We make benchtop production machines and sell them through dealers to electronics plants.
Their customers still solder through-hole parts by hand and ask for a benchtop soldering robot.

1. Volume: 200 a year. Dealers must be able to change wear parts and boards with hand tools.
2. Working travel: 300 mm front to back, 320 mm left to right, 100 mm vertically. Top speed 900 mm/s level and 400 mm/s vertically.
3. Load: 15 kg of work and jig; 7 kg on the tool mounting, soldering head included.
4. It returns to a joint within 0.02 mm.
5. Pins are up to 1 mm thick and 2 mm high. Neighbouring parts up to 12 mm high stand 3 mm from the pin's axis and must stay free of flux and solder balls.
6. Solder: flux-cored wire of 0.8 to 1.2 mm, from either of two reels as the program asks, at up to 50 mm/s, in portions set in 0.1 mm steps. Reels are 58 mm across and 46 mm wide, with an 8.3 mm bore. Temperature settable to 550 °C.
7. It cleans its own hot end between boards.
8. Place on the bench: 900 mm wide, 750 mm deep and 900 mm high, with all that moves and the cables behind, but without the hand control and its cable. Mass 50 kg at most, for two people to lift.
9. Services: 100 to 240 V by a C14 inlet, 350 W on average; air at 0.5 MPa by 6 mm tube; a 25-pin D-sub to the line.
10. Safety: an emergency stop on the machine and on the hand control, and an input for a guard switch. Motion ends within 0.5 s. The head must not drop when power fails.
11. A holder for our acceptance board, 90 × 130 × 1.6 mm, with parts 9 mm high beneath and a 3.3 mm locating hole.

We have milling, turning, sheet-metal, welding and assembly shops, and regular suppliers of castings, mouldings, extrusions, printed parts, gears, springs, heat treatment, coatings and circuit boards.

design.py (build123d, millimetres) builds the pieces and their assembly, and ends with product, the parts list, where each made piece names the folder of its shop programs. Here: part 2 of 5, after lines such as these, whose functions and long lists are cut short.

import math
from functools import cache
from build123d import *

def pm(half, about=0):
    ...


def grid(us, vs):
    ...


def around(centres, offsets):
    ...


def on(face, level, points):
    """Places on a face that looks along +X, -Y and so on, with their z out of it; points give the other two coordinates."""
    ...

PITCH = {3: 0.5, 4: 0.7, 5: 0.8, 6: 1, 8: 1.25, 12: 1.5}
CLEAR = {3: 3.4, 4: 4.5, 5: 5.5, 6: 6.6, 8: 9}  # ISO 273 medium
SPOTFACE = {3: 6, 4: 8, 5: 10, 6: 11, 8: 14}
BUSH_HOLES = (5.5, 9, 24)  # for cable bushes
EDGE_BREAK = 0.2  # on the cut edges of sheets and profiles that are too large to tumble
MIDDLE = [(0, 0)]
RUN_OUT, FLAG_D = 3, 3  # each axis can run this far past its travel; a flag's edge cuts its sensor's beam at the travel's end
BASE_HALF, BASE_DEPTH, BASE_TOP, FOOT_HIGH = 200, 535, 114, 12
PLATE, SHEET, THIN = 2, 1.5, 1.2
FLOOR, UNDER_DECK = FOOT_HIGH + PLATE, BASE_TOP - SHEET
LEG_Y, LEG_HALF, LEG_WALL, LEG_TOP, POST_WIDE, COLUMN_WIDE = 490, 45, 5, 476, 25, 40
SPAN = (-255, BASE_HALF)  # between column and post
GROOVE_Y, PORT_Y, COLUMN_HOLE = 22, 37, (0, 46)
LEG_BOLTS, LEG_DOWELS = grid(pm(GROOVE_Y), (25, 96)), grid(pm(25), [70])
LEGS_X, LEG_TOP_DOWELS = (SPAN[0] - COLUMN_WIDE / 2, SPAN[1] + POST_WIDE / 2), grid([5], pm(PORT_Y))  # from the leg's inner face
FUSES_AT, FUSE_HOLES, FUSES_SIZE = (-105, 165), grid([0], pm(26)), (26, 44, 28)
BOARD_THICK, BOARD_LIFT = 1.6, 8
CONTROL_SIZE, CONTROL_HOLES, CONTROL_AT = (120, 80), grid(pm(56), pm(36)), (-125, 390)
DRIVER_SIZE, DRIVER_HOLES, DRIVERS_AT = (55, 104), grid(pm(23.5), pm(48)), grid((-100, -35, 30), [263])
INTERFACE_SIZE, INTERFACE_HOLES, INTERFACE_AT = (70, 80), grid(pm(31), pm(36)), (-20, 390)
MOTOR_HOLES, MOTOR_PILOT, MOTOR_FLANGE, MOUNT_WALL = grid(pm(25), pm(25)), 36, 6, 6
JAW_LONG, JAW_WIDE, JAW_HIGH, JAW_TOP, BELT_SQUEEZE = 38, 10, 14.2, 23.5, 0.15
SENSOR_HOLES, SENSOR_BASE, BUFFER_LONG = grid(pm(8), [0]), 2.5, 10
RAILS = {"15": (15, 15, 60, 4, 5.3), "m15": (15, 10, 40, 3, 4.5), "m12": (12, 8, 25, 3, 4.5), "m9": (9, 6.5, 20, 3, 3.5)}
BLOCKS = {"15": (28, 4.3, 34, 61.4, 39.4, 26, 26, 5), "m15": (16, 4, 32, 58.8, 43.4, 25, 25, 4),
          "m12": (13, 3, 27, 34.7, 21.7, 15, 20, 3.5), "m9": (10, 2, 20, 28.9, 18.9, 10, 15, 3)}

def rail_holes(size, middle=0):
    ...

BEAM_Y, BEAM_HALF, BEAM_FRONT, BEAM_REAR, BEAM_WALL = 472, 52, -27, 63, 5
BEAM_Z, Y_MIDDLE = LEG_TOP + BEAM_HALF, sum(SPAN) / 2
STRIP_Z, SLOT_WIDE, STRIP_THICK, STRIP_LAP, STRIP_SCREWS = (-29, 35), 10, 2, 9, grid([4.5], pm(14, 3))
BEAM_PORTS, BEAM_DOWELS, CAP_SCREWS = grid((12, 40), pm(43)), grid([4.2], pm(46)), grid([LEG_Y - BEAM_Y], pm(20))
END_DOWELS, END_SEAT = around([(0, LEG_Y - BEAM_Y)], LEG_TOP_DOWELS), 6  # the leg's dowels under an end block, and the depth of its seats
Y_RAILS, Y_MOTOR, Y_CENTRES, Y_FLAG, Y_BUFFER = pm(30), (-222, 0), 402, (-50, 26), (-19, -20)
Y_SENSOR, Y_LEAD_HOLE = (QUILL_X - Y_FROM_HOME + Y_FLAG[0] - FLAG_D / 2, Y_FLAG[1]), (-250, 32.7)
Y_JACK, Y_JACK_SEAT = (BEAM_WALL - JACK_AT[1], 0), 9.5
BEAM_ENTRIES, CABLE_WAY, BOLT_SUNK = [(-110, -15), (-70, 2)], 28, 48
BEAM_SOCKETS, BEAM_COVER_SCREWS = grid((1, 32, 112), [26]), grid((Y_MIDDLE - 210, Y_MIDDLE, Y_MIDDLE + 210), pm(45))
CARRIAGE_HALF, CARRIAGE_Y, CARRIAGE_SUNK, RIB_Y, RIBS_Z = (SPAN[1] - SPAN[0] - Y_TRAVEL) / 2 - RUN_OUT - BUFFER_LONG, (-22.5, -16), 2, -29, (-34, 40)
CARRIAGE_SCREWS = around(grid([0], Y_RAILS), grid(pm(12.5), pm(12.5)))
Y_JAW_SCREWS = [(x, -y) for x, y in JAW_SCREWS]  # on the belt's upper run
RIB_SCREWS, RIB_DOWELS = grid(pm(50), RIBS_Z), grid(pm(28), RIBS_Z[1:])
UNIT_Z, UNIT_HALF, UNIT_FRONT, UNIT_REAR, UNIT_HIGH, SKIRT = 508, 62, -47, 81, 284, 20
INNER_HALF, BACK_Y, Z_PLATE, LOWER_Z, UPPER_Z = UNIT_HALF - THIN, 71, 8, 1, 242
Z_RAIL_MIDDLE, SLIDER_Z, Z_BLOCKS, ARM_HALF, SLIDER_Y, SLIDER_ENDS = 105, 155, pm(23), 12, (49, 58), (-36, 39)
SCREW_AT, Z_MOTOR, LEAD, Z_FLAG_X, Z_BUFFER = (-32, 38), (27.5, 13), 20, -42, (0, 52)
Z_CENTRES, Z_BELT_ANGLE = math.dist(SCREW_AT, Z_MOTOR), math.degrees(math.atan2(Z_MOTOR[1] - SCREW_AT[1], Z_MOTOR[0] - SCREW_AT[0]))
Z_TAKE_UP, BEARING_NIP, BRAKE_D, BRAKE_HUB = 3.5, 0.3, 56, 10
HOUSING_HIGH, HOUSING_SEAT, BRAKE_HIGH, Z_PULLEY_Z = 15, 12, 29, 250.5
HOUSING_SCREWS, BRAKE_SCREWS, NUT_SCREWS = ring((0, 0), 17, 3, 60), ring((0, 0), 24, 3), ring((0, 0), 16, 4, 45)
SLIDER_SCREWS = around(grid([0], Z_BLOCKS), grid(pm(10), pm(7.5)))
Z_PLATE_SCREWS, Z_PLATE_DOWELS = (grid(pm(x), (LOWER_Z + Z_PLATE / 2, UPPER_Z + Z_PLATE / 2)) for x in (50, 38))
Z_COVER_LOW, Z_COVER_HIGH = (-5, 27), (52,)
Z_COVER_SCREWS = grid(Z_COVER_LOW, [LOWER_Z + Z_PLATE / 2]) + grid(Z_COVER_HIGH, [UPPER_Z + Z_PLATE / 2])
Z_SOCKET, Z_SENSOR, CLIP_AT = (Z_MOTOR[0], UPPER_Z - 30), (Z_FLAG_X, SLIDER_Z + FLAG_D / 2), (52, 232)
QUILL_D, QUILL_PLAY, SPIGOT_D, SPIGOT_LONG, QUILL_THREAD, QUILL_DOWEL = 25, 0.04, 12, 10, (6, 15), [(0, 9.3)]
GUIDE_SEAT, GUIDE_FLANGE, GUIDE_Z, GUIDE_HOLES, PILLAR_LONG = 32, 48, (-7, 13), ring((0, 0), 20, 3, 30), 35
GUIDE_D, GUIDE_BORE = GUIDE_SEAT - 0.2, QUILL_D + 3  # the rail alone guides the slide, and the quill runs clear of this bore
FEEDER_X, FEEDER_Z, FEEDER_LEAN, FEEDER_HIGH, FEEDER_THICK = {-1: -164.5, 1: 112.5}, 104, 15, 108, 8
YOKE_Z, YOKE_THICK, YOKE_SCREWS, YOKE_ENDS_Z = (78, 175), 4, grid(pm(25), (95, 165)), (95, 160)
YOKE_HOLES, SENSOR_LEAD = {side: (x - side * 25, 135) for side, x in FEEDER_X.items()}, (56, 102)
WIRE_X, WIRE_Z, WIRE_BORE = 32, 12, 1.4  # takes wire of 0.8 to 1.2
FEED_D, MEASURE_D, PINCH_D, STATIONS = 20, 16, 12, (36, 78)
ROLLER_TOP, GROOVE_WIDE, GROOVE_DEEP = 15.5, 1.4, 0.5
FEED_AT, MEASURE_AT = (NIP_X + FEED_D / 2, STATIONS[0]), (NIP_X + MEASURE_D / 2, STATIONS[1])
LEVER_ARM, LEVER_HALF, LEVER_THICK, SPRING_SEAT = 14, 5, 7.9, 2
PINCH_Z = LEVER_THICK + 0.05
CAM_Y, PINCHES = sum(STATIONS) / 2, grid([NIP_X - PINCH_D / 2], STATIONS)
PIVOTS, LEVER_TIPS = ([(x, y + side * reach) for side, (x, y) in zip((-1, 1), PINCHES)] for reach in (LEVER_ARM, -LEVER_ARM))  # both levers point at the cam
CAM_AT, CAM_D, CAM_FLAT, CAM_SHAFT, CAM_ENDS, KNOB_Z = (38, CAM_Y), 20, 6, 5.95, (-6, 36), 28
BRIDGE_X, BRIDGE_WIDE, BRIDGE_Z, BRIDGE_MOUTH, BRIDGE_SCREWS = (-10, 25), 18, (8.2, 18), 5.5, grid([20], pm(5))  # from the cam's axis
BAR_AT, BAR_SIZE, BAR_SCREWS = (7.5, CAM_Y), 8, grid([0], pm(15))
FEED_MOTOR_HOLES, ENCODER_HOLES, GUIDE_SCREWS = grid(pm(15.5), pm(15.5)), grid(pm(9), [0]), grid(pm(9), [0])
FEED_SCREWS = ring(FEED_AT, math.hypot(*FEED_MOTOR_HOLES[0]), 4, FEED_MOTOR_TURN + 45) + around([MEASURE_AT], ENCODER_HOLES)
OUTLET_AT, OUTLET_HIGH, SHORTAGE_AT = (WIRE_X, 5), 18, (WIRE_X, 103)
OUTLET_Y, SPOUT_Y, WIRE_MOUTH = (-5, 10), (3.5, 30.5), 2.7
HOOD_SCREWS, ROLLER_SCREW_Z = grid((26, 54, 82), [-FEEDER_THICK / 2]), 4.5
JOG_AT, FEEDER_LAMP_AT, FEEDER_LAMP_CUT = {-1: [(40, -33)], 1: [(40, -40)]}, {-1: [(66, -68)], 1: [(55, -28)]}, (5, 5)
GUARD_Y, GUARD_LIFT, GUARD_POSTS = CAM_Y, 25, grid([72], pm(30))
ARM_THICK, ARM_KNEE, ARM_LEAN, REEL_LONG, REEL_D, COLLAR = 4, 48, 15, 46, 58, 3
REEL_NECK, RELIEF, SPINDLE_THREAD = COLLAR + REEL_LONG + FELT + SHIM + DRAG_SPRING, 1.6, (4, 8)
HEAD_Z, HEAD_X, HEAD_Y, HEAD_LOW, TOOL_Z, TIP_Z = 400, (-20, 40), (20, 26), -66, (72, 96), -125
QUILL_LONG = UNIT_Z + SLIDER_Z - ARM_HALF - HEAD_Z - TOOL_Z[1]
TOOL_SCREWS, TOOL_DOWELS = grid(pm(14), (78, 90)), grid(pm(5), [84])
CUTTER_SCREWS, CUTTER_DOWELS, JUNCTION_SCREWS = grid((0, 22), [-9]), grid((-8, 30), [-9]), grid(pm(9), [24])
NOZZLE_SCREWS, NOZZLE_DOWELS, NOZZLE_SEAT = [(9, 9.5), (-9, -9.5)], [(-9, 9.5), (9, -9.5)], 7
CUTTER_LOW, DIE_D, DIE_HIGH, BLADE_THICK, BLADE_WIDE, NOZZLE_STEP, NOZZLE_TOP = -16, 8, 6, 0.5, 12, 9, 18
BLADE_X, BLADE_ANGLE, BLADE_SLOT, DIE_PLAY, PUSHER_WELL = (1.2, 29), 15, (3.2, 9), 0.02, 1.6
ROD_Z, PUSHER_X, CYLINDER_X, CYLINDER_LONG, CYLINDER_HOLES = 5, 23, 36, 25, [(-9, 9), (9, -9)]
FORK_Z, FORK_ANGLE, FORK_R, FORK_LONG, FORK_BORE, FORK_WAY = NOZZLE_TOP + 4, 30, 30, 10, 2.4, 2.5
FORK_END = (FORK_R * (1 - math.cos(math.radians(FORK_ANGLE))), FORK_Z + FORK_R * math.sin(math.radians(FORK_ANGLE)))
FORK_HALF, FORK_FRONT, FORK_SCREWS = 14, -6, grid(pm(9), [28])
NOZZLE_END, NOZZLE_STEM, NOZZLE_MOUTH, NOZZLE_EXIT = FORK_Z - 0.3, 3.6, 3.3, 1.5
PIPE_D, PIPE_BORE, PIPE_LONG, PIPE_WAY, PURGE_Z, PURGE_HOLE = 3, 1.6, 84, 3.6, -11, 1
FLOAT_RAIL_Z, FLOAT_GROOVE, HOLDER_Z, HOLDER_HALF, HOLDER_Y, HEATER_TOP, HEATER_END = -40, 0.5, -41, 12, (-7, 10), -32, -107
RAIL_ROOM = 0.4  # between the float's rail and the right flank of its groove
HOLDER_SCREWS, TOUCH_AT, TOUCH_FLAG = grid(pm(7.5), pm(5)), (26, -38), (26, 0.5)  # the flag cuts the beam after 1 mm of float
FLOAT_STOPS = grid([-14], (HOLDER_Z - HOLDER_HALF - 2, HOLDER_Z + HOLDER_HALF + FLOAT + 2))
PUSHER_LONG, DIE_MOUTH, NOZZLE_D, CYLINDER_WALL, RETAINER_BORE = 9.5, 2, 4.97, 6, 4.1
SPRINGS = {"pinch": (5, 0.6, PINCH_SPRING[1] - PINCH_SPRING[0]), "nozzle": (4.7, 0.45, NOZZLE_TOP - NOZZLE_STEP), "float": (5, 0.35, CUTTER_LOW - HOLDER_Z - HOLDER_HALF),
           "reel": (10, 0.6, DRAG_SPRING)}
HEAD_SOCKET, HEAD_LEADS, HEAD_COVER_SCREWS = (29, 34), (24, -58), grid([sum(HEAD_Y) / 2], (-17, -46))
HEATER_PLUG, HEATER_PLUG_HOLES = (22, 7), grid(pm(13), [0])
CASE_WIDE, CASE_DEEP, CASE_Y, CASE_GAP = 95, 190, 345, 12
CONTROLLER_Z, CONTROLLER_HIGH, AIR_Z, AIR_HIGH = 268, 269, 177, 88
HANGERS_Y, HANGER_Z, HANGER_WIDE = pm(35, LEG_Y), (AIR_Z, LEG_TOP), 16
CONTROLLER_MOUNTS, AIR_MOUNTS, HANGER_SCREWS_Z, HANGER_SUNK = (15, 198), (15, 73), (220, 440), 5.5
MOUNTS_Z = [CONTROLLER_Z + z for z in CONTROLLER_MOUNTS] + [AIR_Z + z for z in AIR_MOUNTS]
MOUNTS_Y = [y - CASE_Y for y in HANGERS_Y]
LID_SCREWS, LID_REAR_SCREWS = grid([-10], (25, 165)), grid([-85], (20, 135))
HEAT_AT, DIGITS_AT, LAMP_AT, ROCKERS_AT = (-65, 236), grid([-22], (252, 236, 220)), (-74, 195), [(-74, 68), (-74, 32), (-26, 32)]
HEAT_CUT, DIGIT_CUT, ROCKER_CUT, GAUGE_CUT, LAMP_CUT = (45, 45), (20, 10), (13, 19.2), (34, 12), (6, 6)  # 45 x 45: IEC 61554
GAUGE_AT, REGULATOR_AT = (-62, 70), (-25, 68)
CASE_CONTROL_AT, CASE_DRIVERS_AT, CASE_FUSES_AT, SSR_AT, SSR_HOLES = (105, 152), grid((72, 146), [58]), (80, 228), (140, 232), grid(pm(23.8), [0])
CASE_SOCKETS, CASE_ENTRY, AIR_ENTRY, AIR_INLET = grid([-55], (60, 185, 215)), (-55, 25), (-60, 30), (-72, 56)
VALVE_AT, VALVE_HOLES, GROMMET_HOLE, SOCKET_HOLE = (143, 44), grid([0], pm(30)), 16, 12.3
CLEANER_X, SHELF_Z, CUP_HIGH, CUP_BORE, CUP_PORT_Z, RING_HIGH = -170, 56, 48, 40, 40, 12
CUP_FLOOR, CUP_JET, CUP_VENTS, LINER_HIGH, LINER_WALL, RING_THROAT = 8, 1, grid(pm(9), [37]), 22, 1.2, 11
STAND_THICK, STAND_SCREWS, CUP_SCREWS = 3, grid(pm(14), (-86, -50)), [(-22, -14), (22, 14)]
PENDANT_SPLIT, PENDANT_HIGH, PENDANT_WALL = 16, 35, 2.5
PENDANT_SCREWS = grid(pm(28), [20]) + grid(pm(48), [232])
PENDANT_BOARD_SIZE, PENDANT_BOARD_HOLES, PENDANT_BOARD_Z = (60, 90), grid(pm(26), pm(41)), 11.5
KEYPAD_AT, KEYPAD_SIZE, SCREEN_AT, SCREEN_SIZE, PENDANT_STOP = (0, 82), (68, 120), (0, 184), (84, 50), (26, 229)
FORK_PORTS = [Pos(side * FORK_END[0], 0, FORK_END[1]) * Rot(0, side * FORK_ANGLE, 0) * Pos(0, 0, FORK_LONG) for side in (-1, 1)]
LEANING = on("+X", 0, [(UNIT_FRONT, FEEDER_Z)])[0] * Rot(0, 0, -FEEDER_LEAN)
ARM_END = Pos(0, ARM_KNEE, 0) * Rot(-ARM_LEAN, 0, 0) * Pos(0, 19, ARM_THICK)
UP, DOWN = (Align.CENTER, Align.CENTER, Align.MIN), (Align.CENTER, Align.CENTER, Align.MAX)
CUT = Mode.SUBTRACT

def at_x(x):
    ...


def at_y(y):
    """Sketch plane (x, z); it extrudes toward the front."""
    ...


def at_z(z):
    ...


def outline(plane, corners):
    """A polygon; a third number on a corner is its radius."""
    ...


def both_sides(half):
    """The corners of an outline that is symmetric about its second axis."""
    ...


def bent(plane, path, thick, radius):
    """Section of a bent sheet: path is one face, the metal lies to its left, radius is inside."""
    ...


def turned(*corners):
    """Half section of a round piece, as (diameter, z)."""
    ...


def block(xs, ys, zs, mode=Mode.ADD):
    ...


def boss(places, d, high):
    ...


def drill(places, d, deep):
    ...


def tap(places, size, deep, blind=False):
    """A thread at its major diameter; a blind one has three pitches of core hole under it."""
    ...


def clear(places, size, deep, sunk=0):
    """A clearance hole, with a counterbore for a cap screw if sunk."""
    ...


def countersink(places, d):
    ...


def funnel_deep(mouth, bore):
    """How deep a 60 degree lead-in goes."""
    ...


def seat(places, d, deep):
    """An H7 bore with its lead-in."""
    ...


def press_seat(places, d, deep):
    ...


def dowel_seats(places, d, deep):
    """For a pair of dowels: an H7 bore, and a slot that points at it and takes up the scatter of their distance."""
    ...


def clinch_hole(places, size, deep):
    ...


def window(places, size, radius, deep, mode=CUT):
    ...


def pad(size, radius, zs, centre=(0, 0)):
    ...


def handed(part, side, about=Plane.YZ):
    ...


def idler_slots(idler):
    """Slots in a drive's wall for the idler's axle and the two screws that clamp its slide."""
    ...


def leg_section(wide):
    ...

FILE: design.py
def make_leg(wide, side):
    (outer, inner), low = ("+X", "-X")[::side], FLOOR if side < 0 else FOOT_HIGH
    with BuildPart() as leg:
        extrude(at_z(low) * leg_section(wide), LEG_TOP - low)
        chamfer([edge for end in leg.faces().filter_by(Axis.Z) for edge in end.outer_wire().edges()], EDGE_BREAK)
        drill(on(outer, side * wide / 2, LEG_BOLTS), SPOTFACE[8], LEG_WALL)
        with Locations(*on(outer, side * wide / 2, LEG_BOLTS)):
            Cone(SPOTFACE[8] / 2, SPOTFACE[8] / 2 + 0.4, 0.4, align=DOWN, mode=CUT)
        clear(on(inner, -side * wide / 2, LEG_BOLTS), 8, LEG_WALL)
        dowel_seats(on(inner, -side * wide / 2, LEG_DOWELS), 5, LEG_WALL)
        tap(on("+Z", LEG_TOP, grid([0], pm(PORT_Y))), 6, 16)
        press_seat(on("+Z", LEG_TOP, [(side * (x - wide / 2), y) for x, y in LEG_TOP_DOWELS]), 4, 8)
        if side < 0:
            tap(on("-Z", low, [(0, -PORT_Y)]), 6, 16)  # for its foot
            drill(on(inner, wide / 2, [COLUMN_HOLE]), BUSH_HOLES[2], LEG_WALL)  # cable way
            tap(on(outer, -wide / 2, grid([y - LEG_Y for y in HANGERS_Y], (*MOUNTS_Z, *HANGER_SCREWS_Z))), 5, 9, blind=True)
    return leg.part


def make_column():
    return make_leg(COLUMN_WIDE, -1)


def make_post():
    return make_leg(POST_WIDE, 1)


def beam_section():
    inner, rear, lip = BEAM_HALF - BEAM_WALL, BEAM_REAR - SHEET, BEAM_FRONT + 2.5

    def half(lip_end):
        return [(BEAM_WALL, 37, 1.5), (18, 37, 5), (18, inner, 1.5), (34, inner, 1.5), (34, 37, 5), (46, 37, 5), (46, inner, 1.5), (rear - 8, inner, 1.5),
                (rear - 8, 41, 1), (rear, 41, 1), (rear, BEAM_HALF, 0.5), (BEAM_FRONT, BEAM_HALF, 2), (BEAM_FRONT, lip_end, 1), (lip, lip_end, 1),
                (lip, inner, 0.5), (0, inner, 1.5), (0, 37.5), (-0.5, 37), (-0.5, 23.5), (-1, 23)]

    with BuildSketch() as section:
        add(outline(Plane.XY, half(STRIP_Z[1] + SLOT_WIDE) + [(y, -z, *r) for y, z, *r in half(SLOT_WIDE - STRIP_Z[0])[::-1]]))
        with Locations(*BEAM_PORTS):
            Circle((6 - PITCH[6]) / 2, mode=CUT)
    return section.sketch


def make_beam():
    face = BEAM_WALL - MOUNT_WALL
    with BuildPart() as beam:
        extrude(at_x(SPAN[0]) * beam_section(), SPAN[1] - SPAN[0])
        for z in Y_RAILS:  # rail seats
            block(SPAN, (face, 0), pm(RAILS["m15"][0] / 2, z), CUT)
        tap(on("-Y", 0, grid(rail_holes("m15", Y_MIDDLE), Y_RAILS) + around([Y_SENSOR], [p[::-1] for p in SENSOR_HOLES])), 3, BEAM_WALL)
        tap(on("-Y", 0, around([Y_MOTOR], MOTOR_HOLES)), 4, BEAM_WALL)
        drill(on("-Y", face, [Y_MOTOR]), MOTOR_PILOT + 0.1, MOUNT_WALL)
        drill(on("-Y", face, [Y_LEAD_HOLE]), BUSH_HOLES[0], MOUNT_WALL)
        drill(on("-Y", face, [(Y_SENSOR[0], Y_SENSOR[1] - 8)]), 7, -face)  # spot face for the home sensor
        idler_slots(on("-Y", face, [(Y_MOTOR[0] + Y_CENTRES, 0)])[0])
        tap(on("+Z", BEAM_HALF, BEAM_SOCKETS), 12, BEAM_WALL)
        tap(on("+Y", BEAM_REAR - SHEET, BEAM_COVER_SCREWS), 3, 5.5, blind=True)
        tap(on("-X", SPAN[0], BEAM_PORTS) + on("+X", SPAN[1], BEAM_PORTS), 6, 16)
        press_seat(on("-X", SPAN[0], BEAM_DOWELS) + on("+X", SPAN[1], BEAM_DOWELS), 4, 8)
    return beam.part


def make_end_block(leg_wide, side):
    wide = leg_wide - SHEET
    with BuildPart() as end:
        block((0, wide), (BEAM_FRONT, BEAM_REAR), pm(BEAM_HALF))
        fillet(end.edges().filter_by(Axis.X).group_by(Axis.Z)[-1], 2)
        block((0, STRIP_LAP + 0.2), (BEAM_FRONT, BEAM_FRONT + STRIP_THICK), pm(BEAM_HALF), CUT)  # rebate for the strip
        clear(on("+X", wide, BEAM_PORTS), 6, wide, 7)
        clear(on("+Z", BEAM_HALF, grid([leg_wide / 2], pm(PORT_Y, LEG_Y - BEAM_Y))), 6, 2 * BEAM_HALF, BOLT_SUNK)
        tap(on("-Y", BEAM_FRONT + STRIP_THICK, STRIP_SCREWS) + on("+X", wide, CAP_SCREWS), 3, 7, blind=True)
        tap(on("-X", 0, [Y_BUFFER]), 4, 5, blind=True)
        dowel_seats(on("-X", 0, BEAM_DOWELS), 4, END_SEAT)
        dowel_seats(on("-Z", -BEAM_HALF, END_DOWELS), 4, END_SEAT)
        if side > 0:  # for the screw that tensions the belt
            clear(on("+X", wide, [Y_JACK]), 4, wide, wide - Y_JACK_SEAT)
        else:  # cable way from the column into the beam
            extrude(outline(Plane.YZ, [(18, -BEAM_HALF), (34, -BEAM_HALF), (34, -28, 7), (18, -28, 7)]), CABLE_WAY, mode=CUT)
    return handed(end.part, side)


def make_left_end_block():
    return make_end_block(COLUMN_WIDE, -1)


def make_right_end_block():
    return make_end_block(POST_WIDE, 1)


def make_end_cap():
    with BuildPart() as cap:
        extrude(outline(Plane.YZ, [(BEAM_FRONT, -BEAM_HALF), (BEAM_REAR, -BEAM_HALF), (BEAM_REAR, BEAM_HALF, 2), (BEAM_FRONT, BEAM_HALF, 2)]), SHEET)
        clear(on("+X", SHEET, CAP_SCREWS), 3, SHEET)
    return cap.part


STRIP_HOLES = [(end + side * x, z) for side, end in zip((-1, 1), SPAN) for x, z in STRIP_SCREWS]


def make_beam_strip():
    with BuildPart() as strip:
        block((SPAN[0] - STRIP_LAP, SPAN[1] + STRIP_LAP), (0, STRIP_THICK), STRIP_Z)
        clear(on("-Y", 0, STRIP_HOLES), 3, STRIP_THICK)
    return strip.part


def make_beam_cover():
    with BuildPart() as cover:
        block((SPAN[0] + 0.3, SPAN[1] - 0.3), (-SHEET, 0), pm(BEAM_HALF))
        clear(on("+Y", 0, BEAM_COVER_SCREWS), 3, SHEET)
        drill(on("+Y", 0, BEAM_ENTRIES), GROMMET_HOLE, SHEET)
    return cover.part


def make_y_carriage():
    front, back = CARRIAGE_Y
    with BuildPart() as carriage:
        extrude(outline(at_y(back), both_sides([(CARRIAGE_HALF, -46), (CARRIAGE_HALF, -10), (20, -10, 6), (20, 10, 6), (CARRIAGE_HALF, 10), (CARRIAGE_HALF, 46)])), back - front)
        for side, z in grid((-1, 1), RIBS_Z):  # ribs through the beam's slots
            block((side * 20, side * CARRIAGE_HALF), (RIB_Y, front), pm(4, z))
        block(pm(CARRIAGE_HALF), (BEAM_WALL - JAW_TOP, back), pm(14), CUT)  # the belt's lane
        window(on("-Y", front, grid([0], pm(48))), (36, 22), 4.5, CARRIAGE_SUNK)  # keeps the outer screws' heads from the beam's lips
        clear(on("-Y", front, CARRIAGE_SCREWS), 3, back - front, CARRIAGE_SUNK)
        clear(on("-Y", front, Y_JAW_SCREWS), 3, back - front)
        tap(on("-Y", RIB_Y, RIB_SCREWS), 4, back - RIB_Y)
        press_seat(on("-Y", RIB_Y, RIB_DOWELS), 4, back - RIB_Y)
        press_seat(on("+Y", back, [Y_FLAG]), 3, back - front)
    return carriage.part


# ================================================================ Z axis
def on_unit(points):
    return [(x, z + BEAM_Z - UNIT_Z) for x, z in points]


def make_z_back_plate():
    thick = UNIT_REAR - BACK_Y
    with BuildPart() as plate:
        block(pm(INNER_HALF), (BACK_Y, UNIT_REAR), (-SKIRT, UNIT_HIGH - THIN))
        tap(on("-Y", BACK_Y, grid([0], rail_holes("m12", Z_RAIL_MIDDLE)) + around([Z_SENSOR], SENSOR_HOLES)), 3, thick)
        clear(on("-Y", BACK_Y, on_unit(RIB_SCREWS)), 4, thick, 4.5)
        dowel_seats(on("+Y", UNIT_REAR, on_unit(RIB_DOWELS)), 4, thick)
        clear(on("+Y", UNIT_REAR, Z_PLATE_SCREWS), 4, thick, 4.5)
        for pair in (Z_PLATE_DOWELS[::2], Z_PLATE_DOWELS[1::2]):
            dowel_seats(on("+Y", UNIT_REAR, pair), 3, thick)
        tap(on("+Y", UNIT_REAR, YOKE_SCREWS), 4, thick)
        tap(on("+Y", UNIT_REAR, [Z_SOCKET]), 12, thick)
    return plate.part


def z_shelf(cover_screws):
    """What the Z unit's two level plates share; their front tapers, so that the cover's sides spring on."""
    extrude(outline(Plane.XY, both_sides([(INNER_HALF - 1.5, UNIT_FRONT + 2, 3), (INNER_HALF, -15), (INNER_HALF, BACK_Y)])), Z_PLATE)
    tap(on("+Y", BACK_Y, [(x, Z_PLATE / 2) for x, _ in Z_PLATE_SCREWS[::2]]), 4, 12, blind=True)
    press_seat(on("+Y", BACK_Y, [(x, Z_PLATE / 2) for x, _ in Z_PLATE_DOWELS[::2]]), 3, 7)
    sides = grid(cover_screws, [Z_PLATE / 2])
    tap(on("+X", INNER_HALF, sides) + on("-X", -INNER_HALF, sides), 3, 6, blind=True)


def make_z_lower_plate():
    with BuildPart() as plate:
        z_shelf(Z_COVER_LOW)
        drill(on("+Z", Z_PLATE, MIDDLE), GUIDE_SEAT, Z_PLATE)  # centres the quill guide
        drill(on("+Z", Z_PLATE, GUIDE_HOLES), 3.8, Z_PLATE)
        seat(on("+Z", Z_PLATE, [SCREW_AT]), 18.99, 6)  # bearing 698, M7
        drill(on("+Z", Z_PLATE, [SCREW_AT]), 15, Z_PLATE)
        tap(on("+Z", Z_PLATE, [Z_BUFFER]), 4, Z_PLATE)
        drill(on("+Z", Z_PLATE, [Z_BUFFER]), 13, RUN_OUT)
    return plate.part


def make_z_upper_plate():
    with BuildPart() as plate:
        z_shelf(Z_COVER_HIGH)
        drill(on("-Z", 0, [Z_MOTOR]), MOTOR_PILOT + Z_TAKE_UP + 0.5, Z_PLATE)
        slots = [place * Rot(0, 0, Z_BELT_ANGLE) for place in on("+Z", Z_PLATE, around([Z_MOTOR], MOTOR_HOLES))]
        window(slots, (4.7 + Z_TAKE_UP, 4.7), 2.3, Z_PLATE)  # the motor slides to tension the belt
        tap(on("-Z", 0, [Z_BUFFER]), 4, Z_PLATE)
        seat(on("-Z", 0, [SCREW_AT]), 22, 14 - HOUSING_SEAT - BEARING_NIP)  # centres on the upper bearing and clamps the pair
        drill(on("-Z", 0, [SCREW_AT]), 18, Z_PLATE)
        clear(on("-Z", 0, around([SCREW_AT], HOUSING_SCREWS)), 4, Z_PLATE)
    return plate.part


def make_bearing_housing():  # its underside is the brake's friction face
    floor = HOUSING_HIGH - HOUSING_SEAT
    with BuildPart() as housing:
        revolve(turned((18, 0), (BRAKE_D - 1, 0), (BRAKE_D, 0.5), (BRAKE_D, HOUSING_HIGH - 0.5), (BRAKE_D - 1, HOUSING_HIGH),
                       (23, HOUSING_HIGH), (22, HOUSING_HIGH - 0.5), (22, floor), (18, floor)), Axis.Z)
        tap(on("+Z", HOUSING_HIGH, HOUSING_SCREWS), 4, 9.5, blind=True)
        tap(on("-Z", 0, BRAKE_SCREWS), 3, 7, blind=True)
    return housing.part


def make_z_slider():
    front, back = SLIDER_Y
    with BuildPart() as slider:
        extrude(outline(Plane.XY, [(14, back), (-50, back, 3), (-50, 20, 10), (-14, -14, 10), (14, -14, 10)]), ARM_HALF, both=True)
        block(pm(14), SLIDER_Y, SLIDER_ENDS)
        clear(on("-Y", front, SLIDER_SCREWS), 3, back - front)
        seat(on("-Z", -ARM_HALF, [SCREW_AT]), 24.1, 2 * ARM_HALF)
        tap(on("-Z", -ARM_HALF, around([SCREW_AT], NUT_SCREWS)), 4, 12, blind=True)
        seat(on("-Z", -ARM_HALF, MIDDLE), SPIGOT_D, SPIGOT_LONG + 1)
        clear(on("-Z", -ARM_HALF, MIDDLE), 6, 2 * ARM_HALF)
        seat(on("-Z", -ARM_HALF, QUILL_DOWEL), 3, 6)
        press_seat(on("+Y", back, [(Z_FLAG_X, 0)]), 3, 6)
    return slider.part


def make_quill():
    spigot, end = SPIGOT_D - 0.03, QUILL_LONG / 2 + SPIGOT_LONG
    half = [(0, end), (spigot - 1, end), (spigot, end - 0.5), (spigot, QUILL_LONG / 2), (QUILL_D - QUILL_PLAY - 0.6, QUILL_LONG / 2), (QUILL_D - QUILL_PLAY, QUILL_LONG / 2 - 0.3)]
    with BuildPart() as quill:
        revolve(turned(*half, *[(d, -z) for d, z in half[::-1]]), Axis.Z)
        tap(on("+Z", end, MIDDLE) + on("-Z", -end, MIDDLE), *QUILL_THREAD, blind=True)
        press_seat(on("+Z", QUILL_LONG / 2, QUILL_DOWEL) + on("-Z", -QUILL_LONG / 2, QUILL_DOWEL), 3, 6)
    return quill.part


def make_quill_guide():  # leads the quill in at assembly, then shields the opening without touching it
    low, top = GUIDE_Z
    with BuildPart() as guide:
        revolve(turned((GUIDE_BORE + 1, low), (GUIDE_D - 1, low), (GUIDE_D, low + 0.5), (GUIDE_D, 0), (GUIDE_FLANGE, 0), (GUIDE_FLANGE, 5), (GUIDE_D, 5), (GUIDE_D, top - 0.5),
                       (GUIDE_D - 1, top), (GUIDE_BORE, top), (GUIDE_BORE, low + 0.5)), Axis.Z)
        tap(on("+Z", 5, GUIDE_HOLES), 3, 5)
    return guide.part


def make_tool_plate():
    low, top = TOOL_Z
    with BuildPart() as plate:
        extrude(outline(at_z(low), both_sides([(20, -15, 8), (20, HEAD_Y[0])])), top - low)
        seat(on("+Z", top, MIDDLE), SPIGOT_D, SPIGOT_LONG + 1)
        seat(on("+Z", top, QUILL_DOWEL), 3, 6)
        clear(on("-Z", low, MIDDLE), 6, top - low, 6.5)
        tap(on("+Y", HEAD_Y[0], TOOL_SCREWS), 5, 12, blind=True)
        press_seat(on("+Y", HEAD_Y[0], TOOL_DOWELS), 4, 7)
    return plate.part


def make_z_cover():
    radius = 2
    bend = radius + THIN
    with BuildPart() as cover:
        extrude(bent(at_z(-SKIRT), both_sides([(-UNIT_HALF, UNIT_REAR), (-UNIT_HALF, UNIT_FRONT)]), THIN, radius), UNIT_HIGH + SKIRT)
        block(pm(UNIT_HALF), (UNIT_FRONT, UNIT_FRONT + bend + 0.6), (UNIT_HIGH - bend - 0.6, UNIT_HIGH), CUT)  # corner reliefs
        extrude(bent(Plane.YZ, [(UNIT_REAR, UNIT_HIGH), (UNIT_FRONT, UNIT_HIGH), (UNIT_FRONT, 0)], THIN, radius), UNIT_HALF - bend - 0.6, both=True)
        block(pm(INNER_HALF - 0.5), (UNIT_FRONT + bend + 1, UNIT_REAR), (UNIT_HIGH - THIN, UNIT_HIGH))
        extrude(outline(Plane.YZ, [(UNIT_FRONT, 0), (UNIT_FRONT, -SKIRT), (45, -SKIRT), (33, 0)]), UNIT_HALF, both=True, mode=CUT)
        clear(on("+X", UNIT_HALF, Z_COVER_SCREWS), 3, 2 * UNIT_HALF)
        clinch_hole(on("+X", UNIT_HALF, [CLIP_AT]), 3, THIN)
    return cover.part


# ================================================================ feeders
YOKE_ENDS = [(x - side * FEEDER_THICK / 2, z) for side, x in FEEDER_X.items() for z in YOKE_ENDS_Z]


def feeder_rear(y):
    """Where the leaning plate meets the upright yoke."""
    lean = math.radians(FEEDER_LEAN)
    return (UNIT_REAR - UNIT_FRONT - y * math.sin(lean)) / math.cos(lean)


def make_feeder_yoke():
    with BuildPart() as yoke:
        block([x + 2 * side for side, x in FEEDER_X.items()], (0, YOKE_THICK), YOKE_Z)
        fillet(yoke.edges().filter_by(Axis.Y), 3)
        clear(on("-Y", 0, YOKE_SCREWS), 4, YOKE_THICK)
        clear(on("-Y", 0, YOKE_ENDS), 3, YOKE_THICK)
        drill(on("-Y", 0, YOKE_HOLES.values()), BUSH_HOLES[1], YOKE_THICK)
    return yoke.part


@cache
def make_right_feeder_plate():
    with BuildPart() as plate:
        extrude(outline(Plane.XY, [(0, 0, 3), (feeder_rear(0), 0), (feeder_rear(FEEDER_HIGH), FEEDER_HIGH), (0, FEEDER_HIGH, 3)]), -FEEDER_THICK)
        drill(on("+Z", 0, [FEED_AT]), 22.1, FEEDER_THICK)  # NEMA 17 pilot
        drill(on("+Z", 0, [MEASURE_AT]), 9.1, FEEDER_THICK)
        drill(on("+Z", 0, [SENSOR_LEAD]), BUSH_HOLES[0], FEEDER_THICK)
        clear(on("+Z", 0, FEED_SCREWS), 3, FEEDER_THICK, 3.5)
        seat(on("+Z", 0, [CAM_AT]), 6, FEEDER_THICK)
        tap(on("+Z", 0, around([CAM_AT], BRIDGE_SCREWS)), 3, FEEDER_THICK)
        tap(on("+Z", 0, PIVOTS + around([BAR_AT], BAR_SCREWS) + around([OUTLET_AT, SHORTAGE_AT], GUIDE_SCREWS) + around([(0, GUARD_Y)], GUARD_POSTS)), 3, FEEDER_THICK)
        tap(on("-X", 0, HOOD_SCREWS), 3, 6, blind=True)
        tap([LEANING.inverse() * p for p in on("+Y", UNIT_REAR, grid([-FEEDER_THICK / 2], YOKE_ENDS_Z))], 3, 9, blind=True)
    return plate.part


def make_left_feeder_plate():
    return handed(make_right_feeder_plate(), -1, Plane.XY)

def make_hood(side):
    path = [(feeder_rear(0) - 1, 0), (0, 0), (0, FEEDER_HIGH), (feeder_rear(FEEDER_HIGH) - 1, FEEDER_HIGH)]
    with BuildPart() as hood:
        extrude(bent(Plane.XY, path, THIN, 3), UNIT_HALF + 0.5 - abs(FEEDER_X[side]))
        clear(on("-X", -THIN, HOOD_SCREWS), 3, THIN)
        drill(on("-X", -THIN, JOG_AT[side]), 6.3, THIN)
        window(on("-X", -THIN, FEEDER_LAMP_AT[side]), FEEDER_LAMP_CUT, 0, THIN)
    return handed(hood.part, side, Plane.XY)


def make_left_hood():
    return make_hood(-1)


def make_right_hood():
    return make_hood(1)


def make_roller(d):
    """Its rim is knurled and bites the wire."""
    with BuildPart() as roller:
        revolve(turned((5, 1), (13, 1), (13, 7.7), (14.6, 8.5), (d, 8.5), (d, ROLLER_TOP - 0.3), (d - 0.6, ROLLER_TOP), (5, ROLLER_TOP)), Axis.Z)
        tap(on("+Y", 6.5, [(0, ROLLER_SCREW_Z)]), 3, 6.5)
    return roller.part


def make_feed_roller():
    return make_roller(FEED_D)


def make_measuring_roller():
    return make_roller(MEASURE_D)


def make_pinch_roller():
    """Wire of 0.8 stands 0.3 proud of its groove."""
    (low, high), root = pm(GROOVE_WIDE / 2, WIRE_Z - PINCH_Z), PINCH_D - 2 * GROOVE_DEEP
    with BuildPart() as roller:
        Cylinder(PINCH_D / 2, LEVER_THICK, align=UP)
        chamfer(roller.edges().filter_by(GeomType.CIRCLE), 0.3)
        revolve(turned((root, low), (PINCH_D + 1, low), (PINCH_D + 1, high), (root, high)), Axis.Z, mode=CUT)
        drill(on("+Z", LEVER_THICK, MIDDLE), 4, LEVER_THICK)
    return roller.part


def make_pinch_lever():
    with BuildPart() as lever:
        pad((2 * LEVER_HALF, 2 * (LEVER_ARM + LEVER_HALF)), 2, pm(LEVER_THICK / 2), (0, LEVER_ARM))
        seat(on("+Z", LEVER_THICK / 2, MIDDLE), 4, LEVER_THICK)
        tap(on("+Z", LEVER_THICK / 2, [(0, LEVER_ARM)]), 3, LEVER_THICK)
        drill(on("-X", -LEVER_HALF, [(2 * LEVER_ARM, 0)]), 5.2, SPRING_SEAT)
    return lever.part


def make_spring_bar():
    with BuildPart() as bar:
        Box(BAR_SIZE, 38, BAR_SIZE, align=UP)
        clear(on("+Z", BAR_SIZE, BAR_SCREWS), 3, BAR_SIZE)
        drill(on("+X", BAR_SIZE / 2, [(y - CAM_Y, BAR_SIZE / 2) for _, y in LEVER_TIPS]), 5.2, SPRING_SEAT)
    return bar.part


def make_release_cam():
    """Half a turn lifts both pinch rollers off the wire, and the levers' springs hold it there."""
    low, top = CAM_ENDS
    with BuildPart() as cam:
        revolve(turned((0, low), (CAM_SHAFT - 1, low), (CAM_SHAFT, low + 0.5), (CAM_SHAFT, 0.1), (CAM_D, 0.1), (CAM_D, LEVER_THICK), (CAM_SHAFT, LEVER_THICK),
                       (CAM_SHAFT, top - 0.5), (CAM_SHAFT - 1, top), (0, top)), Axis.Z)
        block((CAM_FLAT, CAM_D), pm(CAM_D), CAM_ENDS, CUT)
    return cam.part


def make_wire_bridge():
    """Carries the cam, and leads the wire from one pair of rollers to the next."""
    (left, right), (under, top), way_in = BRIDGE_X, BRIDGE_Z, [(WIRE_X - CAM_AT[0], WIRE_Z)]
    with BuildPart() as bridge:
        pad((right - left, BRIDGE_WIDE), 1, (0, top), ((left + right) / 2, 0))
        block((left, CAM_D / 2 + 1), pm(BRIDGE_WIDE), (0, under), CUT)
        seat(on("-Z", under, MIDDLE), 6, top - under)
        clear(on("+Z", top, BRIDGE_SCREWS), 3, top)
        drill(on("+Y", BRIDGE_WIDE / 2, way_in), PIPE_BORE, BRIDGE_WIDE)
        countersink(on("+Y", BRIDGE_WIDE / 2, way_in) + on("-Y", -BRIDGE_WIDE / 2, way_in), BRIDGE_MOUTH)
    return bridge.part


def make_wire_outlet():
    low, top = OUTLET_Y
    with BuildPart() as outlet:
        pad((26, top - low), 1, (0, OUTLET_HIGH), (0, (low + top) / 2))
        clear(on("+Z", OUTLET_HIGH, GUIDE_SCREWS), 3, OUTLET_HIGH)
        tap(on("-Y", low, [(0, WIRE_Z)]), 5, 4.5, blind=True)  # M5 port
        drill(on("+Y", top, [(0, WIRE_Z)]), PIPE_D + 0.05, top - low)
    return outlet.part


def make_outlet_pipe():
    """Reaches up into the nip, so that the pushed wire has no room to buckle."""
    long = SPOUT_Y[1] - SPOUT_Y[0]
    with BuildPart() as pipe:
        revolve(turned((PIPE_BORE, 0), (PIPE_D, 0), (PIPE_D, long), (WIRE_MOUTH, long), (PIPE_BORE, long - funnel_deep(WIRE_MOUTH, PIPE_BORE))), Axis.Z)
    return pipe.part


def make_feeder_guard():
    with BuildPart() as guard:
        extrude(bent(Plane.XZ, [(-2, 2), (-2, GUARD_LIFT), (80, GUARD_LIFT)], PLATE, 3), 46, both=True)
        clear(on("-Z", GUARD_LIFT, GUARD_POSTS), 3, PLATE)
        drill(on("-Z", GUARD_LIFT, [(CAM_AT[0], 0)]), 7.5, PLATE)
    return guard.part


def make_reel_arm():
    tip = (ARM_END * Pos(0, 13, -ARM_THICK)).position
    with BuildPart() as arm:
        extrude(bent(Plane.YZ, [(-5, 0), (ARM_KNEE, 0), (tip.Y, tip.Z)], ARM_THICK, ARM_THICK), 14, both=True)
        fillet(arm.edges().filter_by(lambda e: abs(e.length - ARM_THICK) < 0.01).sort_by(Axis.Y)[-2:], 6)
        clear(on("+Z", ARM_THICK, GUIDE_SCREWS), 3, ARM_THICK)
        clear([ARM_END], 4, ARM_THICK)
    return arm.part


def make_reel_spindle():
    neck = REEL_NECK
    with BuildPart() as spindle:
        revolve(turned((0, 0), (14, 0), (14, COLLAR), (8, COLLAR), (8, neck - 0.5), (7, neck), (3, neck), (3, neck + RELIEF), (4, neck + RELIEF),
                       (4, neck + 10.5), (3, neck + 11), (0, neck + 11)), Axis.Z)
        tap(on("-Z", 0, MIDDLE), *SPINDLE_THREAD, blind=True)
    return spindle.part


def coil_spring(outer, wire, fitted):
    with BuildPart() as spring:
        with BuildSketch():
            Circle(outer / 2)
            Circle(outer / 2 - wire, mode=CUT)
        extrude(amount=fitted)
    return spring.part


def make_pinch_spring():
    return coil_spring(*SPRINGS["pinch"])


def make_nozzle_spring():
    return coil_spring(*SPRINGS["nozzle"])


def make_float_spring():
    return coil_spring(*SPRINGS["float"])


def make_reel_spring():
    return coil_spring(*SPRINGS["reel"])


# ================================================================ head
def make_head_plate():
    (left, right), (front, back) = HEAD_X, HEAD_Y
    thick = back - front
    with BuildPart() as plate:
        extrude(outline(at_y(back), [(left, HEAD_LOW, 3), (right, HEAD_LOW, 3), (right, 50, 5), (-left, TOOL_Z[0], 8), (-left, TOOL_Z[1]), (left, TOOL_Z[1])]), thick)
        clear(on("-Y", front, TOOL_SCREWS), 5, thick)
        clear(on("-Y", front, CUTTER_SCREWS), 4, thick)
        clear(on("-Y", front, JUNCTION_SCREWS), 3, thick)
        seat(on("-Y", front, TOOL_DOWELS), 4, thick)
        press_seat(on("-Y", front, FLOAT_STOPS), 4, thick)
        dowel_seats(on("-Y", front, CUTTER_DOWELS), 3, thick)
        window(on("-Y", front, [(RAIL_ROOM / 2, HEAD_LOW)]), (RAILS["m9"][0] + RAIL_ROOM, 2 * (CUTTER_LOW - HEAD_LOW)), 3.5, FLOAT_GROOVE)  # its left flank locates the float's rail
        tap(on("-Y", front, around([HEATER_PLUG], HEATER_PLUG_HOLES)), 3, thick)
        tap(on("-Y", front, grid([0], rail_holes("m9", FLOAT_RAIL_Z)) + around([TOUCH_AT], SENSOR_HOLES)), 3, thick)
        tap(on("-Y", front, [HEAD_SOCKET]), 12, thick)
        drill(on("-Y", front, [HEAD_LEADS]), BUSH_HOLES[1], thick)
        tap(on("-X", left, HEAD_COVER_SCREWS) + on("+X", right, HEAD_COVER_SCREWS), 3, 6, blind=True)
    return plate.part


def make_cutter_block():
    with BuildPart() as cutter:
        block((-14, CYLINDER_X), (-13, HEAD_Y[0]), (CUTTER_LOW, 0))
        block((CYLINDER_X - CYLINDER_WALL, CYLINDER_X), (-13, HEAD_Y[0]), (0, 19))  # carries the cylinder
        window(on("+Z", 0, [(PUSHER_X - 1, 0)]), (12, 9), 2.7, PUSHER_WELL)  # the pusher's rim reaches through the blade
        seat(on("+Z", 0, MIDDLE), DIE_D, DIE_HIGH)
        drill(on("+Z", 0, MIDDLE), PIPE_D + 0.05, -CUTTER_LOW)
        tap(on("+Z", 0, NOZZLE_SCREWS), 3, 8, blind=True)
        press_seat(on("+Z", 0, NOZZLE_DOWELS), 3, -CUTTER_LOW)
        tap(on("-Y", -13, [(0, PURGE_Z)]), 5, 4.5, blind=True)  # M5 port; its air passes round the guide pipe and into it
        drill(on("-Y", -13, [(0, PURGE_Z)]), 3.8, 15.5)
        tap(on("-X", -14, [(0, PURGE_Z), (0, -DIE_HIGH / 2)]), 3, 14)  # for the screws that hold the guide pipe and the die
        press_seat(on("+Y", HEAD_Y[0], CUTTER_DOWELS), 3, 6)
        tap(on("+Y", HEAD_Y[0], CUTTER_SCREWS), 4, 8, blind=True)
        window(on("+X", CYLINDER_X, [(0, ROD_Z + 10)]), (9, 29), 4.4, CYLINDER_WALL)
        tap(on("+X", CYLINDER_X, around([(0, ROD_Z)], CYLINDER_HOLES[:1])), 3, CYLINDER_WALL)
        tap(on("+X", CYLINDER_X, around([(0, ROD_Z)], CYLINDER_HOLES[1:])), 3, 6, blind=True)
    return cutter.part


def make_die():
    outer = DIE_D - DIE_PLAY
    with BuildPart() as die:
        revolve(turned((DIE_MOUTH, 0), (outer, 0), (outer, 0.4 - DIE_HIGH), (outer - 0.8, -DIE_HIGH), (PIPE_BORE, -DIE_HIGH), (PIPE_BORE, (PIPE_BORE - DIE_MOUTH) / 2)), Axis.Z)
    return die.part


def blade_blank():
    with BuildPart() as blank:
        block(BLADE_X, pm(BLADE_WIDE / 2), (0, BLADE_THICK))
        window(on("-Z", 0, [(PUSHER_X + 1.5, 0)]), BLADE_SLOT, 0.3, BLADE_THICK)
    return blank.part


def make_blade():
    """Slices the wire along the nozzle's face; the piece stands in the die, and the bevel sends it down."""
    edge, heel = BLADE_X[0], BLADE_X[0] + BLADE_THICK / math.tan(math.radians(BLADE_ANGLE))
    with BuildPart() as blade:
        add(blade_blank())
        extrude(outline(Plane.XZ, [(edge, 0), (heel, 0), (edge, BLADE_THICK)]), BLADE_WIDE, both=True, mode=CUT)
    return blade.part


def make_blade_pusher():
    with BuildPart() as pusher:
        revolve(turned((CLEAR[4], 0), (11.4, 0), (12, 0.3), (12, 2.7), (11.4, 3), (8, 3), (8, PUSHER_LONG), (CLEAR[4], PUSHER_LONG)), Axis.Z)
    return pusher.part


def make_nozzle_block():
    with BuildPart() as guide:
        pad((28, 26), 1, (0, NOZZLE_TOP))
        block(pm(14), pm(BLADE_WIDE / 2 + 0.15), (0, BLADE_THICK + 0.1), CUT)
        seat(on("+Z", NOZZLE_TOP, MIDDLE), 5, NOZZLE_TOP)
        clear(on("+Z", NOZZLE_TOP, NOZZLE_SCREWS), 3, NOZZLE_TOP, 3.5)
        dowel_seats(on("-Z", 0, NOZZLE_DOWELS), 3, NOZZLE_SEAT)
    return guide.part


def make_nozzle():
    """Below its funnel the bore only widens, so the wire's tip meets no ledge."""
    with BuildPart() as nozzle:
        revolve(turned((NOZZLE_EXIT, BLADE_THICK), (NOZZLE_D, BLADE_THICK), (NOZZLE_D, NOZZLE_STEP), (NOZZLE_STEM, NOZZLE_STEP), (NOZZLE_STEM, NOZZLE_END), (NOZZLE_MOUTH, NOZZLE_END),
                       (WIRE_BORE, NOZZLE_END - funnel_deep(NOZZLE_MOUTH, WIRE_BORE)), (WIRE_BORE, NOZZLE_STEP + 0.03), (NOZZLE_EXIT, NOZZLE_STEP)), Axis.Z)
    return nozzle.part


def make_wire_junction():
    """Takes the tubes of both feeders and holds the fork over the nozzle."""
    slope, port = math.tan(math.radians(FORK_ANGLE)), FORK_PORTS[1].position
    ridge = port.Z + port.X * slope
    eaves = ridge - FORK_HALF * slope
    with BuildPart() as junction:
        extrude(outline(at_y(HEAD_Y[0]), [(-FORK_HALF, NOZZLE_TOP), (FORK_HALF, NOZZLE_TOP), (FORK_HALF, eaves), (0, ridge), (-FORK_HALF, eaves)]), HEAD_Y[0] - FORK_FRONT)
        block(pm(FORK_HALF), (FORK_FRONT, FORK_WAY / 2), (FORK_Z, FORK_END[1]), CUT)
        tap(FORK_PORTS, 5, 4.5, blind=True)  # M5 ports
        drill(FORK_PORTS, FORK_BORE, FORK_LONG + 1)
        drill(on("-Z", NOZZLE_TOP, MIDDLE), NOZZLE_STEM + 0.1, FORK_Z - NOZZLE_TOP)
        tap(on("+Y", HEAD_Y[0], JUNCTION_SCREWS) + on("-Y", FORK_WAY / 2, FORK_SCREWS), 3, 7, blind=True)
    return junction.part


def make_wire_fork():
    """Its two curved ways lead the wire of either feeder into the nozzle without a kink."""
    with BuildPart() as fork:
        block(pm(FORK_HALF), (FORK_FRONT, FORK_WAY / 2), (FORK_Z + 0.05, FORK_END[1] - 0.05))
        for side in (-1, 1):
            with BuildSketch(at_y(FORK_WAY / 2)), Locations((side * FORK_R, FORK_Z)):
                Circle(FORK_R + FORK_WAY / 2)
                Circle(FORK_R - FORK_WAY / 2, mode=CUT)
            extrude(amount=FORK_WAY, mode=CUT)
        clear(on("-Y", FORK_FRONT, FORK_SCREWS), 3, FORK_WAY / 2 - FORK_FRONT)
        countersink(on("-Y", FORK_FRONT, FORK_SCREWS), 6.8)
    return fork.part


def make_guide_pipe():
    with BuildPart() as pipe:
        with BuildSketch():
            Circle(PIPE_D / 2)
            Circle(PIPE_BORE / 2, mode=CUT)
        extrude(amount=-PIPE_LONG)
        drill(on("-Y", -PIPE_D / 2, [(0, PURGE_Z + DIE_HIGH)]), PURGE_HOLE, PIPE_D / 2)  # with the blade shut above, air drives the piece down and keeps fume out
    return pipe.part


def make_heater_holder():
    front, back = HOLDER_Y
    with BuildPart() as holder:
        extrude(outline(Plane.XY, [(-17, front, 2), (12, front, 2), (12, 4, 5.5), (30, 4, 1), (30, back), (19, back, 6), (12, back + 2), (-17, back + 2)]), HOLDER_HALF, both=True)
        block((-BLOCKS["m9"][2] / 2, 30), (back + FLOAT_GROOVE, back + 2), pm(HOLDER_HALF), CUT)  # seat and shoulder for the float's block
        seat(on("-Z", -HOLDER_HALF, MIDDLE), 10, HEATER_TOP - HOLDER_Z + HOLDER_HALF)
        drill(on("-Z", -HOLDER_HALF, MIDDLE), PIPE_WAY, 2 * HOLDER_HALF)
        clear(on("-Y", front, HOLDER_SCREWS), 3, back + FLOAT_GROOVE - front)
        tap(on("-X", -17, MIDDLE), 3, 17)
        press_seat(on("+Y", back, [TOUCH_FLAG]), 3, 6)
    return holder.part


def make_sleeve_retainer():  # thread M6 x 0.5
    with BuildPart() as retainer:
        revolve(turned((6, 3), (8, 3), (8, -2), (6, -3), (RETAINER_BORE, -3), (RETAINER_BORE, -2), (5.5, -2), (5.5, -0.5), (6, -0.5)), Axis.Z)
    return retainer.part


def make_head_cover():
    left, right = HEAD_X
    with BuildPart() as cover:
        extrude(bent(at_z(-60), [(right, HEAD_Y[1] + 2), (right, -14), (left, -14), (left, HEAD_Y[1] + 2)], THIN, 3), 49.5)
        window(on("+Y", -14, [(0, PURGE_Z)]), (12, 12), 3, THIN)  # passes the purge fitting
        clear(on("-X", left - THIN, HEAD_COVER_SCREWS) + on("+X", right + THIN, HEAD_COVER_SCREWS), 3, THIN)
        window(on("+Y", -14, grid((-6, 2, 10, 18, 26), [-42])), (3, 22), 1.4, THIN)  # vents the heater's warmth
    return cover.part


# ================================================================ controller, air unit, cleaner and pendant
CASE_POSTS = around([CASE_CONTROL_AT], CONTROL_HOLES) + around(CASE_DRIVERS_AT, DRIVER_HOLES)
CASE_UNIT_SCREWS = around([SSR_AT], SSR_HOLES) + around([CASE_FUSES_AT], FUSE_HOLES)


def make_hanger_bar():
    with BuildPart() as bar:
        block((0, CASE_GAP), pm(HANGER_WIDE / 2), (0, HANGER_Z[1] - HANGER_Z[0]))
        clear(on("-X", 0, grid([0], [z - HANGER_Z[0] for z in MOUNTS_Z])), 5, CASE_GAP)
        clear(on("-X", 0, grid([0], [z - HANGER_Z[0] for z in HANGER_SCREWS_Z])), 5, CASE_GAP, HANGER_SUNK)
    return bar.part


def case_shell(high, mounts):
    """Front, right side and rear in one sheet, with two lips for the lid."""
    extrude(bent(Plane.XY, [(-CASE_WIDE, 0), (0, 0), (0, CASE_DEEP), (-CASE_WIDE, CASE_DEEP)], SHEET, SHEET), high)
    for zs in ((0, 5.5), (high - 5.5, high)):
        block((-SHEET, 0), (4, CASE_DEEP - 4), zs, CUT)
    extrude(bent(at_y(CASE_DEEP - 6), [(-16, THIN), (0, THIN), (0, high - THIN), (-16, high - THIN)], SHEET, SHEET), CASE_DEEP - 12)
    clear(on("+X", 0, grid(MOUNTS_Y, mounts)), 5, SHEET)


def make_controller_case():
    with BuildPart() as case:
        case_shell(CONTROLLER_HIGH, CONTROLLER_MOUNTS)
        clinch_hole(on("+Z", CONTROLLER_HIGH - THIN, LID_SCREWS) + on("+X", 0, CASE_UNIT_SCREWS), 3, SHEET)
        for centres, size in (([HEAT_AT], HEAT_CUT), (DIGITS_AT, DIGIT_CUT), (ROCKERS_AT, ROCKER_CUT), ([LAMP_AT], LAMP_CUT)):
            window(on("-Y", 0, centres), size, 0, SHEET)
        window(on("+X", 0, grid([73], (52, 59, 66, 87, 94, 101, 108, 115))), (34, 3.5), 1.5, SHEET)  # vents
        drill(on("+X", 0, CASE_POSTS), 4.2, SHEET)
        drill(on("+Y", CASE_DEEP, CASE_SOCKETS), SOCKET_HOLE, SHEET)
        drill(on("+Y", CASE_DEEP, [CASE_ENTRY]), GROMMET_HOLE, SHEET)
        clear(on("+Y", CASE_DEEP, LID_REAR_SCREWS), 3, SHEET)
    return case.part


def make_air_case():
    with BuildPart() as case:
        case_shell(AIR_HIGH, AIR_MOUNTS)
        window(on("-Y", 0, [GAUGE_AT]), GAUGE_CUT, 0, SHEET)
        drill(on("-Y", 0, [REGULATOR_AT]) + on("+Y", CASE_DEEP, [AIR_INLET]), 16.2, SHEET)
        drill(on("+Y", CASE_DEEP, [AIR_ENTRY]), GROMMET_HOLE, SHEET)
        clinch_hole(on("-Z", THIN, LID_SCREWS) + on("+X", 0, around([VALVE_AT], VALVE_HOLES)), 3, SHEET)
    return case.part


def lid_shell(high):
    gap = SHEET + 0.2
    extrude(bent(at_y(CASE_DEEP - gap), [(-3.2, high), (-CASE_WIDE, high), (-CASE_WIDE, 0), (-3.2, 0)], THIN, THIN), CASE_DEEP - 2 * gap)


def make_controller_lid():
    """Screwed from above and from behind, so it comes off with the air unit in place."""
    rear = CASE_DEEP - SHEET
    with BuildPart() as lid:
        lid_shell(CONTROLLER_HIGH)
        block(pm(2, -CASE_WIDE), (rear - 4, rear), (6, CONTROLLER_HIGH - 6), CUT)  # bend reliefs
        extrude(bent(at_z(8), [(18 - CASE_WIDE, rear), (-CASE_WIDE, rear), (-CASE_WIDE, rear - 8)], THIN, THIN), CONTROLLER_HIGH - 16)
        clinch_hole(on("+Y", rear, LID_REAR_SCREWS), 3, THIN)
        clear(on("+Z", CONTROLLER_HIGH, LID_SCREWS), 3, THIN)
        window(on("-X", -CASE_WIDE, grid((55, 95, 135), (205, 213, 221, 229))), (34, 3.5), 1.5, THIN)  # vents
    return lid.part


def make_air_lid():
    with BuildPart() as lid:
        lid_shell(AIR_HIGH)
        clear(on("-Z", 0, LID_SCREWS), 3, THIN)
    return lid.part


def make_cleaner_stand():
    with BuildPart() as stand:
        extrude(bent(Plane.YZ, [(-94, 0), (-30, 0), (-30, SHELF_Z - STAND_THICK), (27, SHELF_Z - STAND_THICK)], STAND_THICK, STAND_THICK), 28, both=True)
        clear(on("-Z", 0, STAND_SCREWS), 3, STAND_THICK)
        clear(on("+Z", SHELF_Z, CUP_SCREWS), 4, STAND_THICK)
    return stand.part


def make_cleaner_cup():
    """The sleeve comes down over a drill that clears its bore; a fine jet sweeps its outside, and the air leaves by two filters."""
    port = on("-X", -30, [(0, CUP_PORT_Z)])
    with BuildPart() as cup:
        pad((60, 54), 4, (0, CUP_HIGH))
        seat(on("+Z", CUP_HIGH, MIDDLE), CUP_BORE, CUP_HIGH - CUP_FLOOR)
        tap(port, 5, 4.5, blind=True)  # M5 port
        drill(port, CUP_JET, 12)
        tap(on("+Y", 27, CUP_VENTS), 12, 15)
        seat(on("+Z", CUP_FLOOR, MIDDLE), 3, CUP_FLOOR)  # the drill slides in from above, and a set screw in the front holds it
        tap(on("-Y", -27, [(0, CUP_FLOOR / 2)]), 4, 26)
        clear(on("-Y", -27, [(0, CUP_FLOOR / 2)]), 4, 15)
        tap(on("-Z", 0, CUP_SCREWS), 4, 8, blind=True)
    return cup.part


def make_cleaner_liner():
    """Catches the dross and lifts out."""
    outer, inner = CUP_BORE - 0.6, CUP_BORE - 0.6 - 2 * LINER_WALL
    with BuildPart() as liner:
        revolve(turned((3.2, 0), (outer - 1, 0), (outer, 0.5), (outer, LINER_HIGH), (inner, LINER_HIGH), (inner, 6), (18, 2), (3.2, 2)), Axis.Z)
    return liner.part


def make_cleaner_ring():
    with BuildPart() as funnel:
        revolve(turned((20, -2), (RING_THROAT, -2), (RING_THROAT, -4), (CUP_BORE - 1.2, -4), (CUP_BORE - 0.2, -3.5), (CUP_BORE - 0.2, 0), (50, 0), (50, RING_HIGH - 1), (48, RING_HIGH), (32, RING_HIGH), (20, 6)), Axis.Z)
    return funnel.part


def pendant_body(zs, inset, edge, mode=Mode.ADD):
    half = [(45 - inset, inset, 28 - inset), (45 - inset, 125, 40 + inset), (60 - inset, 155, 30 - inset), (60 - inset, 250 - inset, 16 - inset)]
    with BuildPart() as body:
        extrude(outline(at_z(zs[0]), both_sides(half)), zs[1] - zs[0])
        fillet(body.edges().filter_by(Plane.XY), edge)
    add(body.part, mode=mode)


def pendant_shell(keep):
    pendant_body((0, PENDANT_HIGH), 0, 6)
    pendant_body((PENDANT_WALL, PENDANT_HIGH - PENDANT_WALL), PENDANT_WALL, 6 - PENDANT_WALL, CUT)
    boss(on("+Z", PENDANT_WALL, PENDANT_SCREWS), 9, PENDANT_HIGH - 2 * PENDANT_WALL)
    drill(on("-Y", 0, [(0, PENDANT_SPLIT)]), 12, PENDANT_WALL)
    split(bisect_by=at_z(PENDANT_SPLIT), keep=keep)


def make_pendant_back():
    posts = around([KEYPAD_AT], PENDANT_BOARD_HOLES)
    with BuildPart() as back:
        pendant_shell(Keep.BOTTOM)
        clear(on("-Z", 0, PENDANT_SCREWS), 3, PENDANT_SPLIT, PENDANT_SPLIT - 2.5)
        boss(on("+Z", PENDANT_WALL, posts), 6.5, PENDANT_BOARD_Z - PENDANT_WALL)
        drill(on("+Z", PENDANT_BOARD_Z, posts), 2.3, 9)
    return back.part


def make_pendant_front():
    with BuildPart() as front:
        pendant_shell(Keep.TOP)
        drill(on("-Z", PENDANT_SPLIT, PENDANT_SCREWS), 2.3, 10)
        window(on("+Z", PENDANT_HIGH, [KEYPAD_AT]), [s + 0.6 for s in KEYPAD_SIZE], 12, 0.6)
        window(on("+Z", PENDANT_HIGH, [KEYPAD_AT]), (24, 4), 1, PENDANT_WALL)  # the keypad's tail
        window(on("+Z", PENDANT_HIGH, [SCREEN_AT]), [s - 7.4 for s in SCREEN_SIZE], 1, PENDANT_WALL)
        drill(on("+Z", PENDANT_HIGH, [PENDANT_STOP]), 16.3, PENDANT_WALL)
    return front.part


def bare_board(size, holes):
    with BuildPart() as board:
        pad(size, 2, (0, BOARD_THICK))
        drill(on("+Z", BOARD_THICK, holes), 3.2, BOARD_THICK)
    return board.part


def make_control_board():
    return bare_board(CONTROL_SIZE, CONTROL_HOLES)


def make_driver_board():
    return bare_board(DRIVER_SIZE, DRIVER_HOLES)


def make_interface_board():
    return bare_board(INTERFACE_SIZE, INTERFACE_HOLES)


def make_pendant_board():
    return bare_board(PENDANT_BOARD_SIZE, PENDANT_BOARD_HOLES)


# ================================================================ bought parts
def round_part(*corners):
    with BuildPart() as part:
        revolve(turned(*corners), Axis.Z)
    return part.part


@cache
def annulus(bore, outer, high):
    return round_part((bore, 0), (outer, 0), (outer, high), (bore, high))
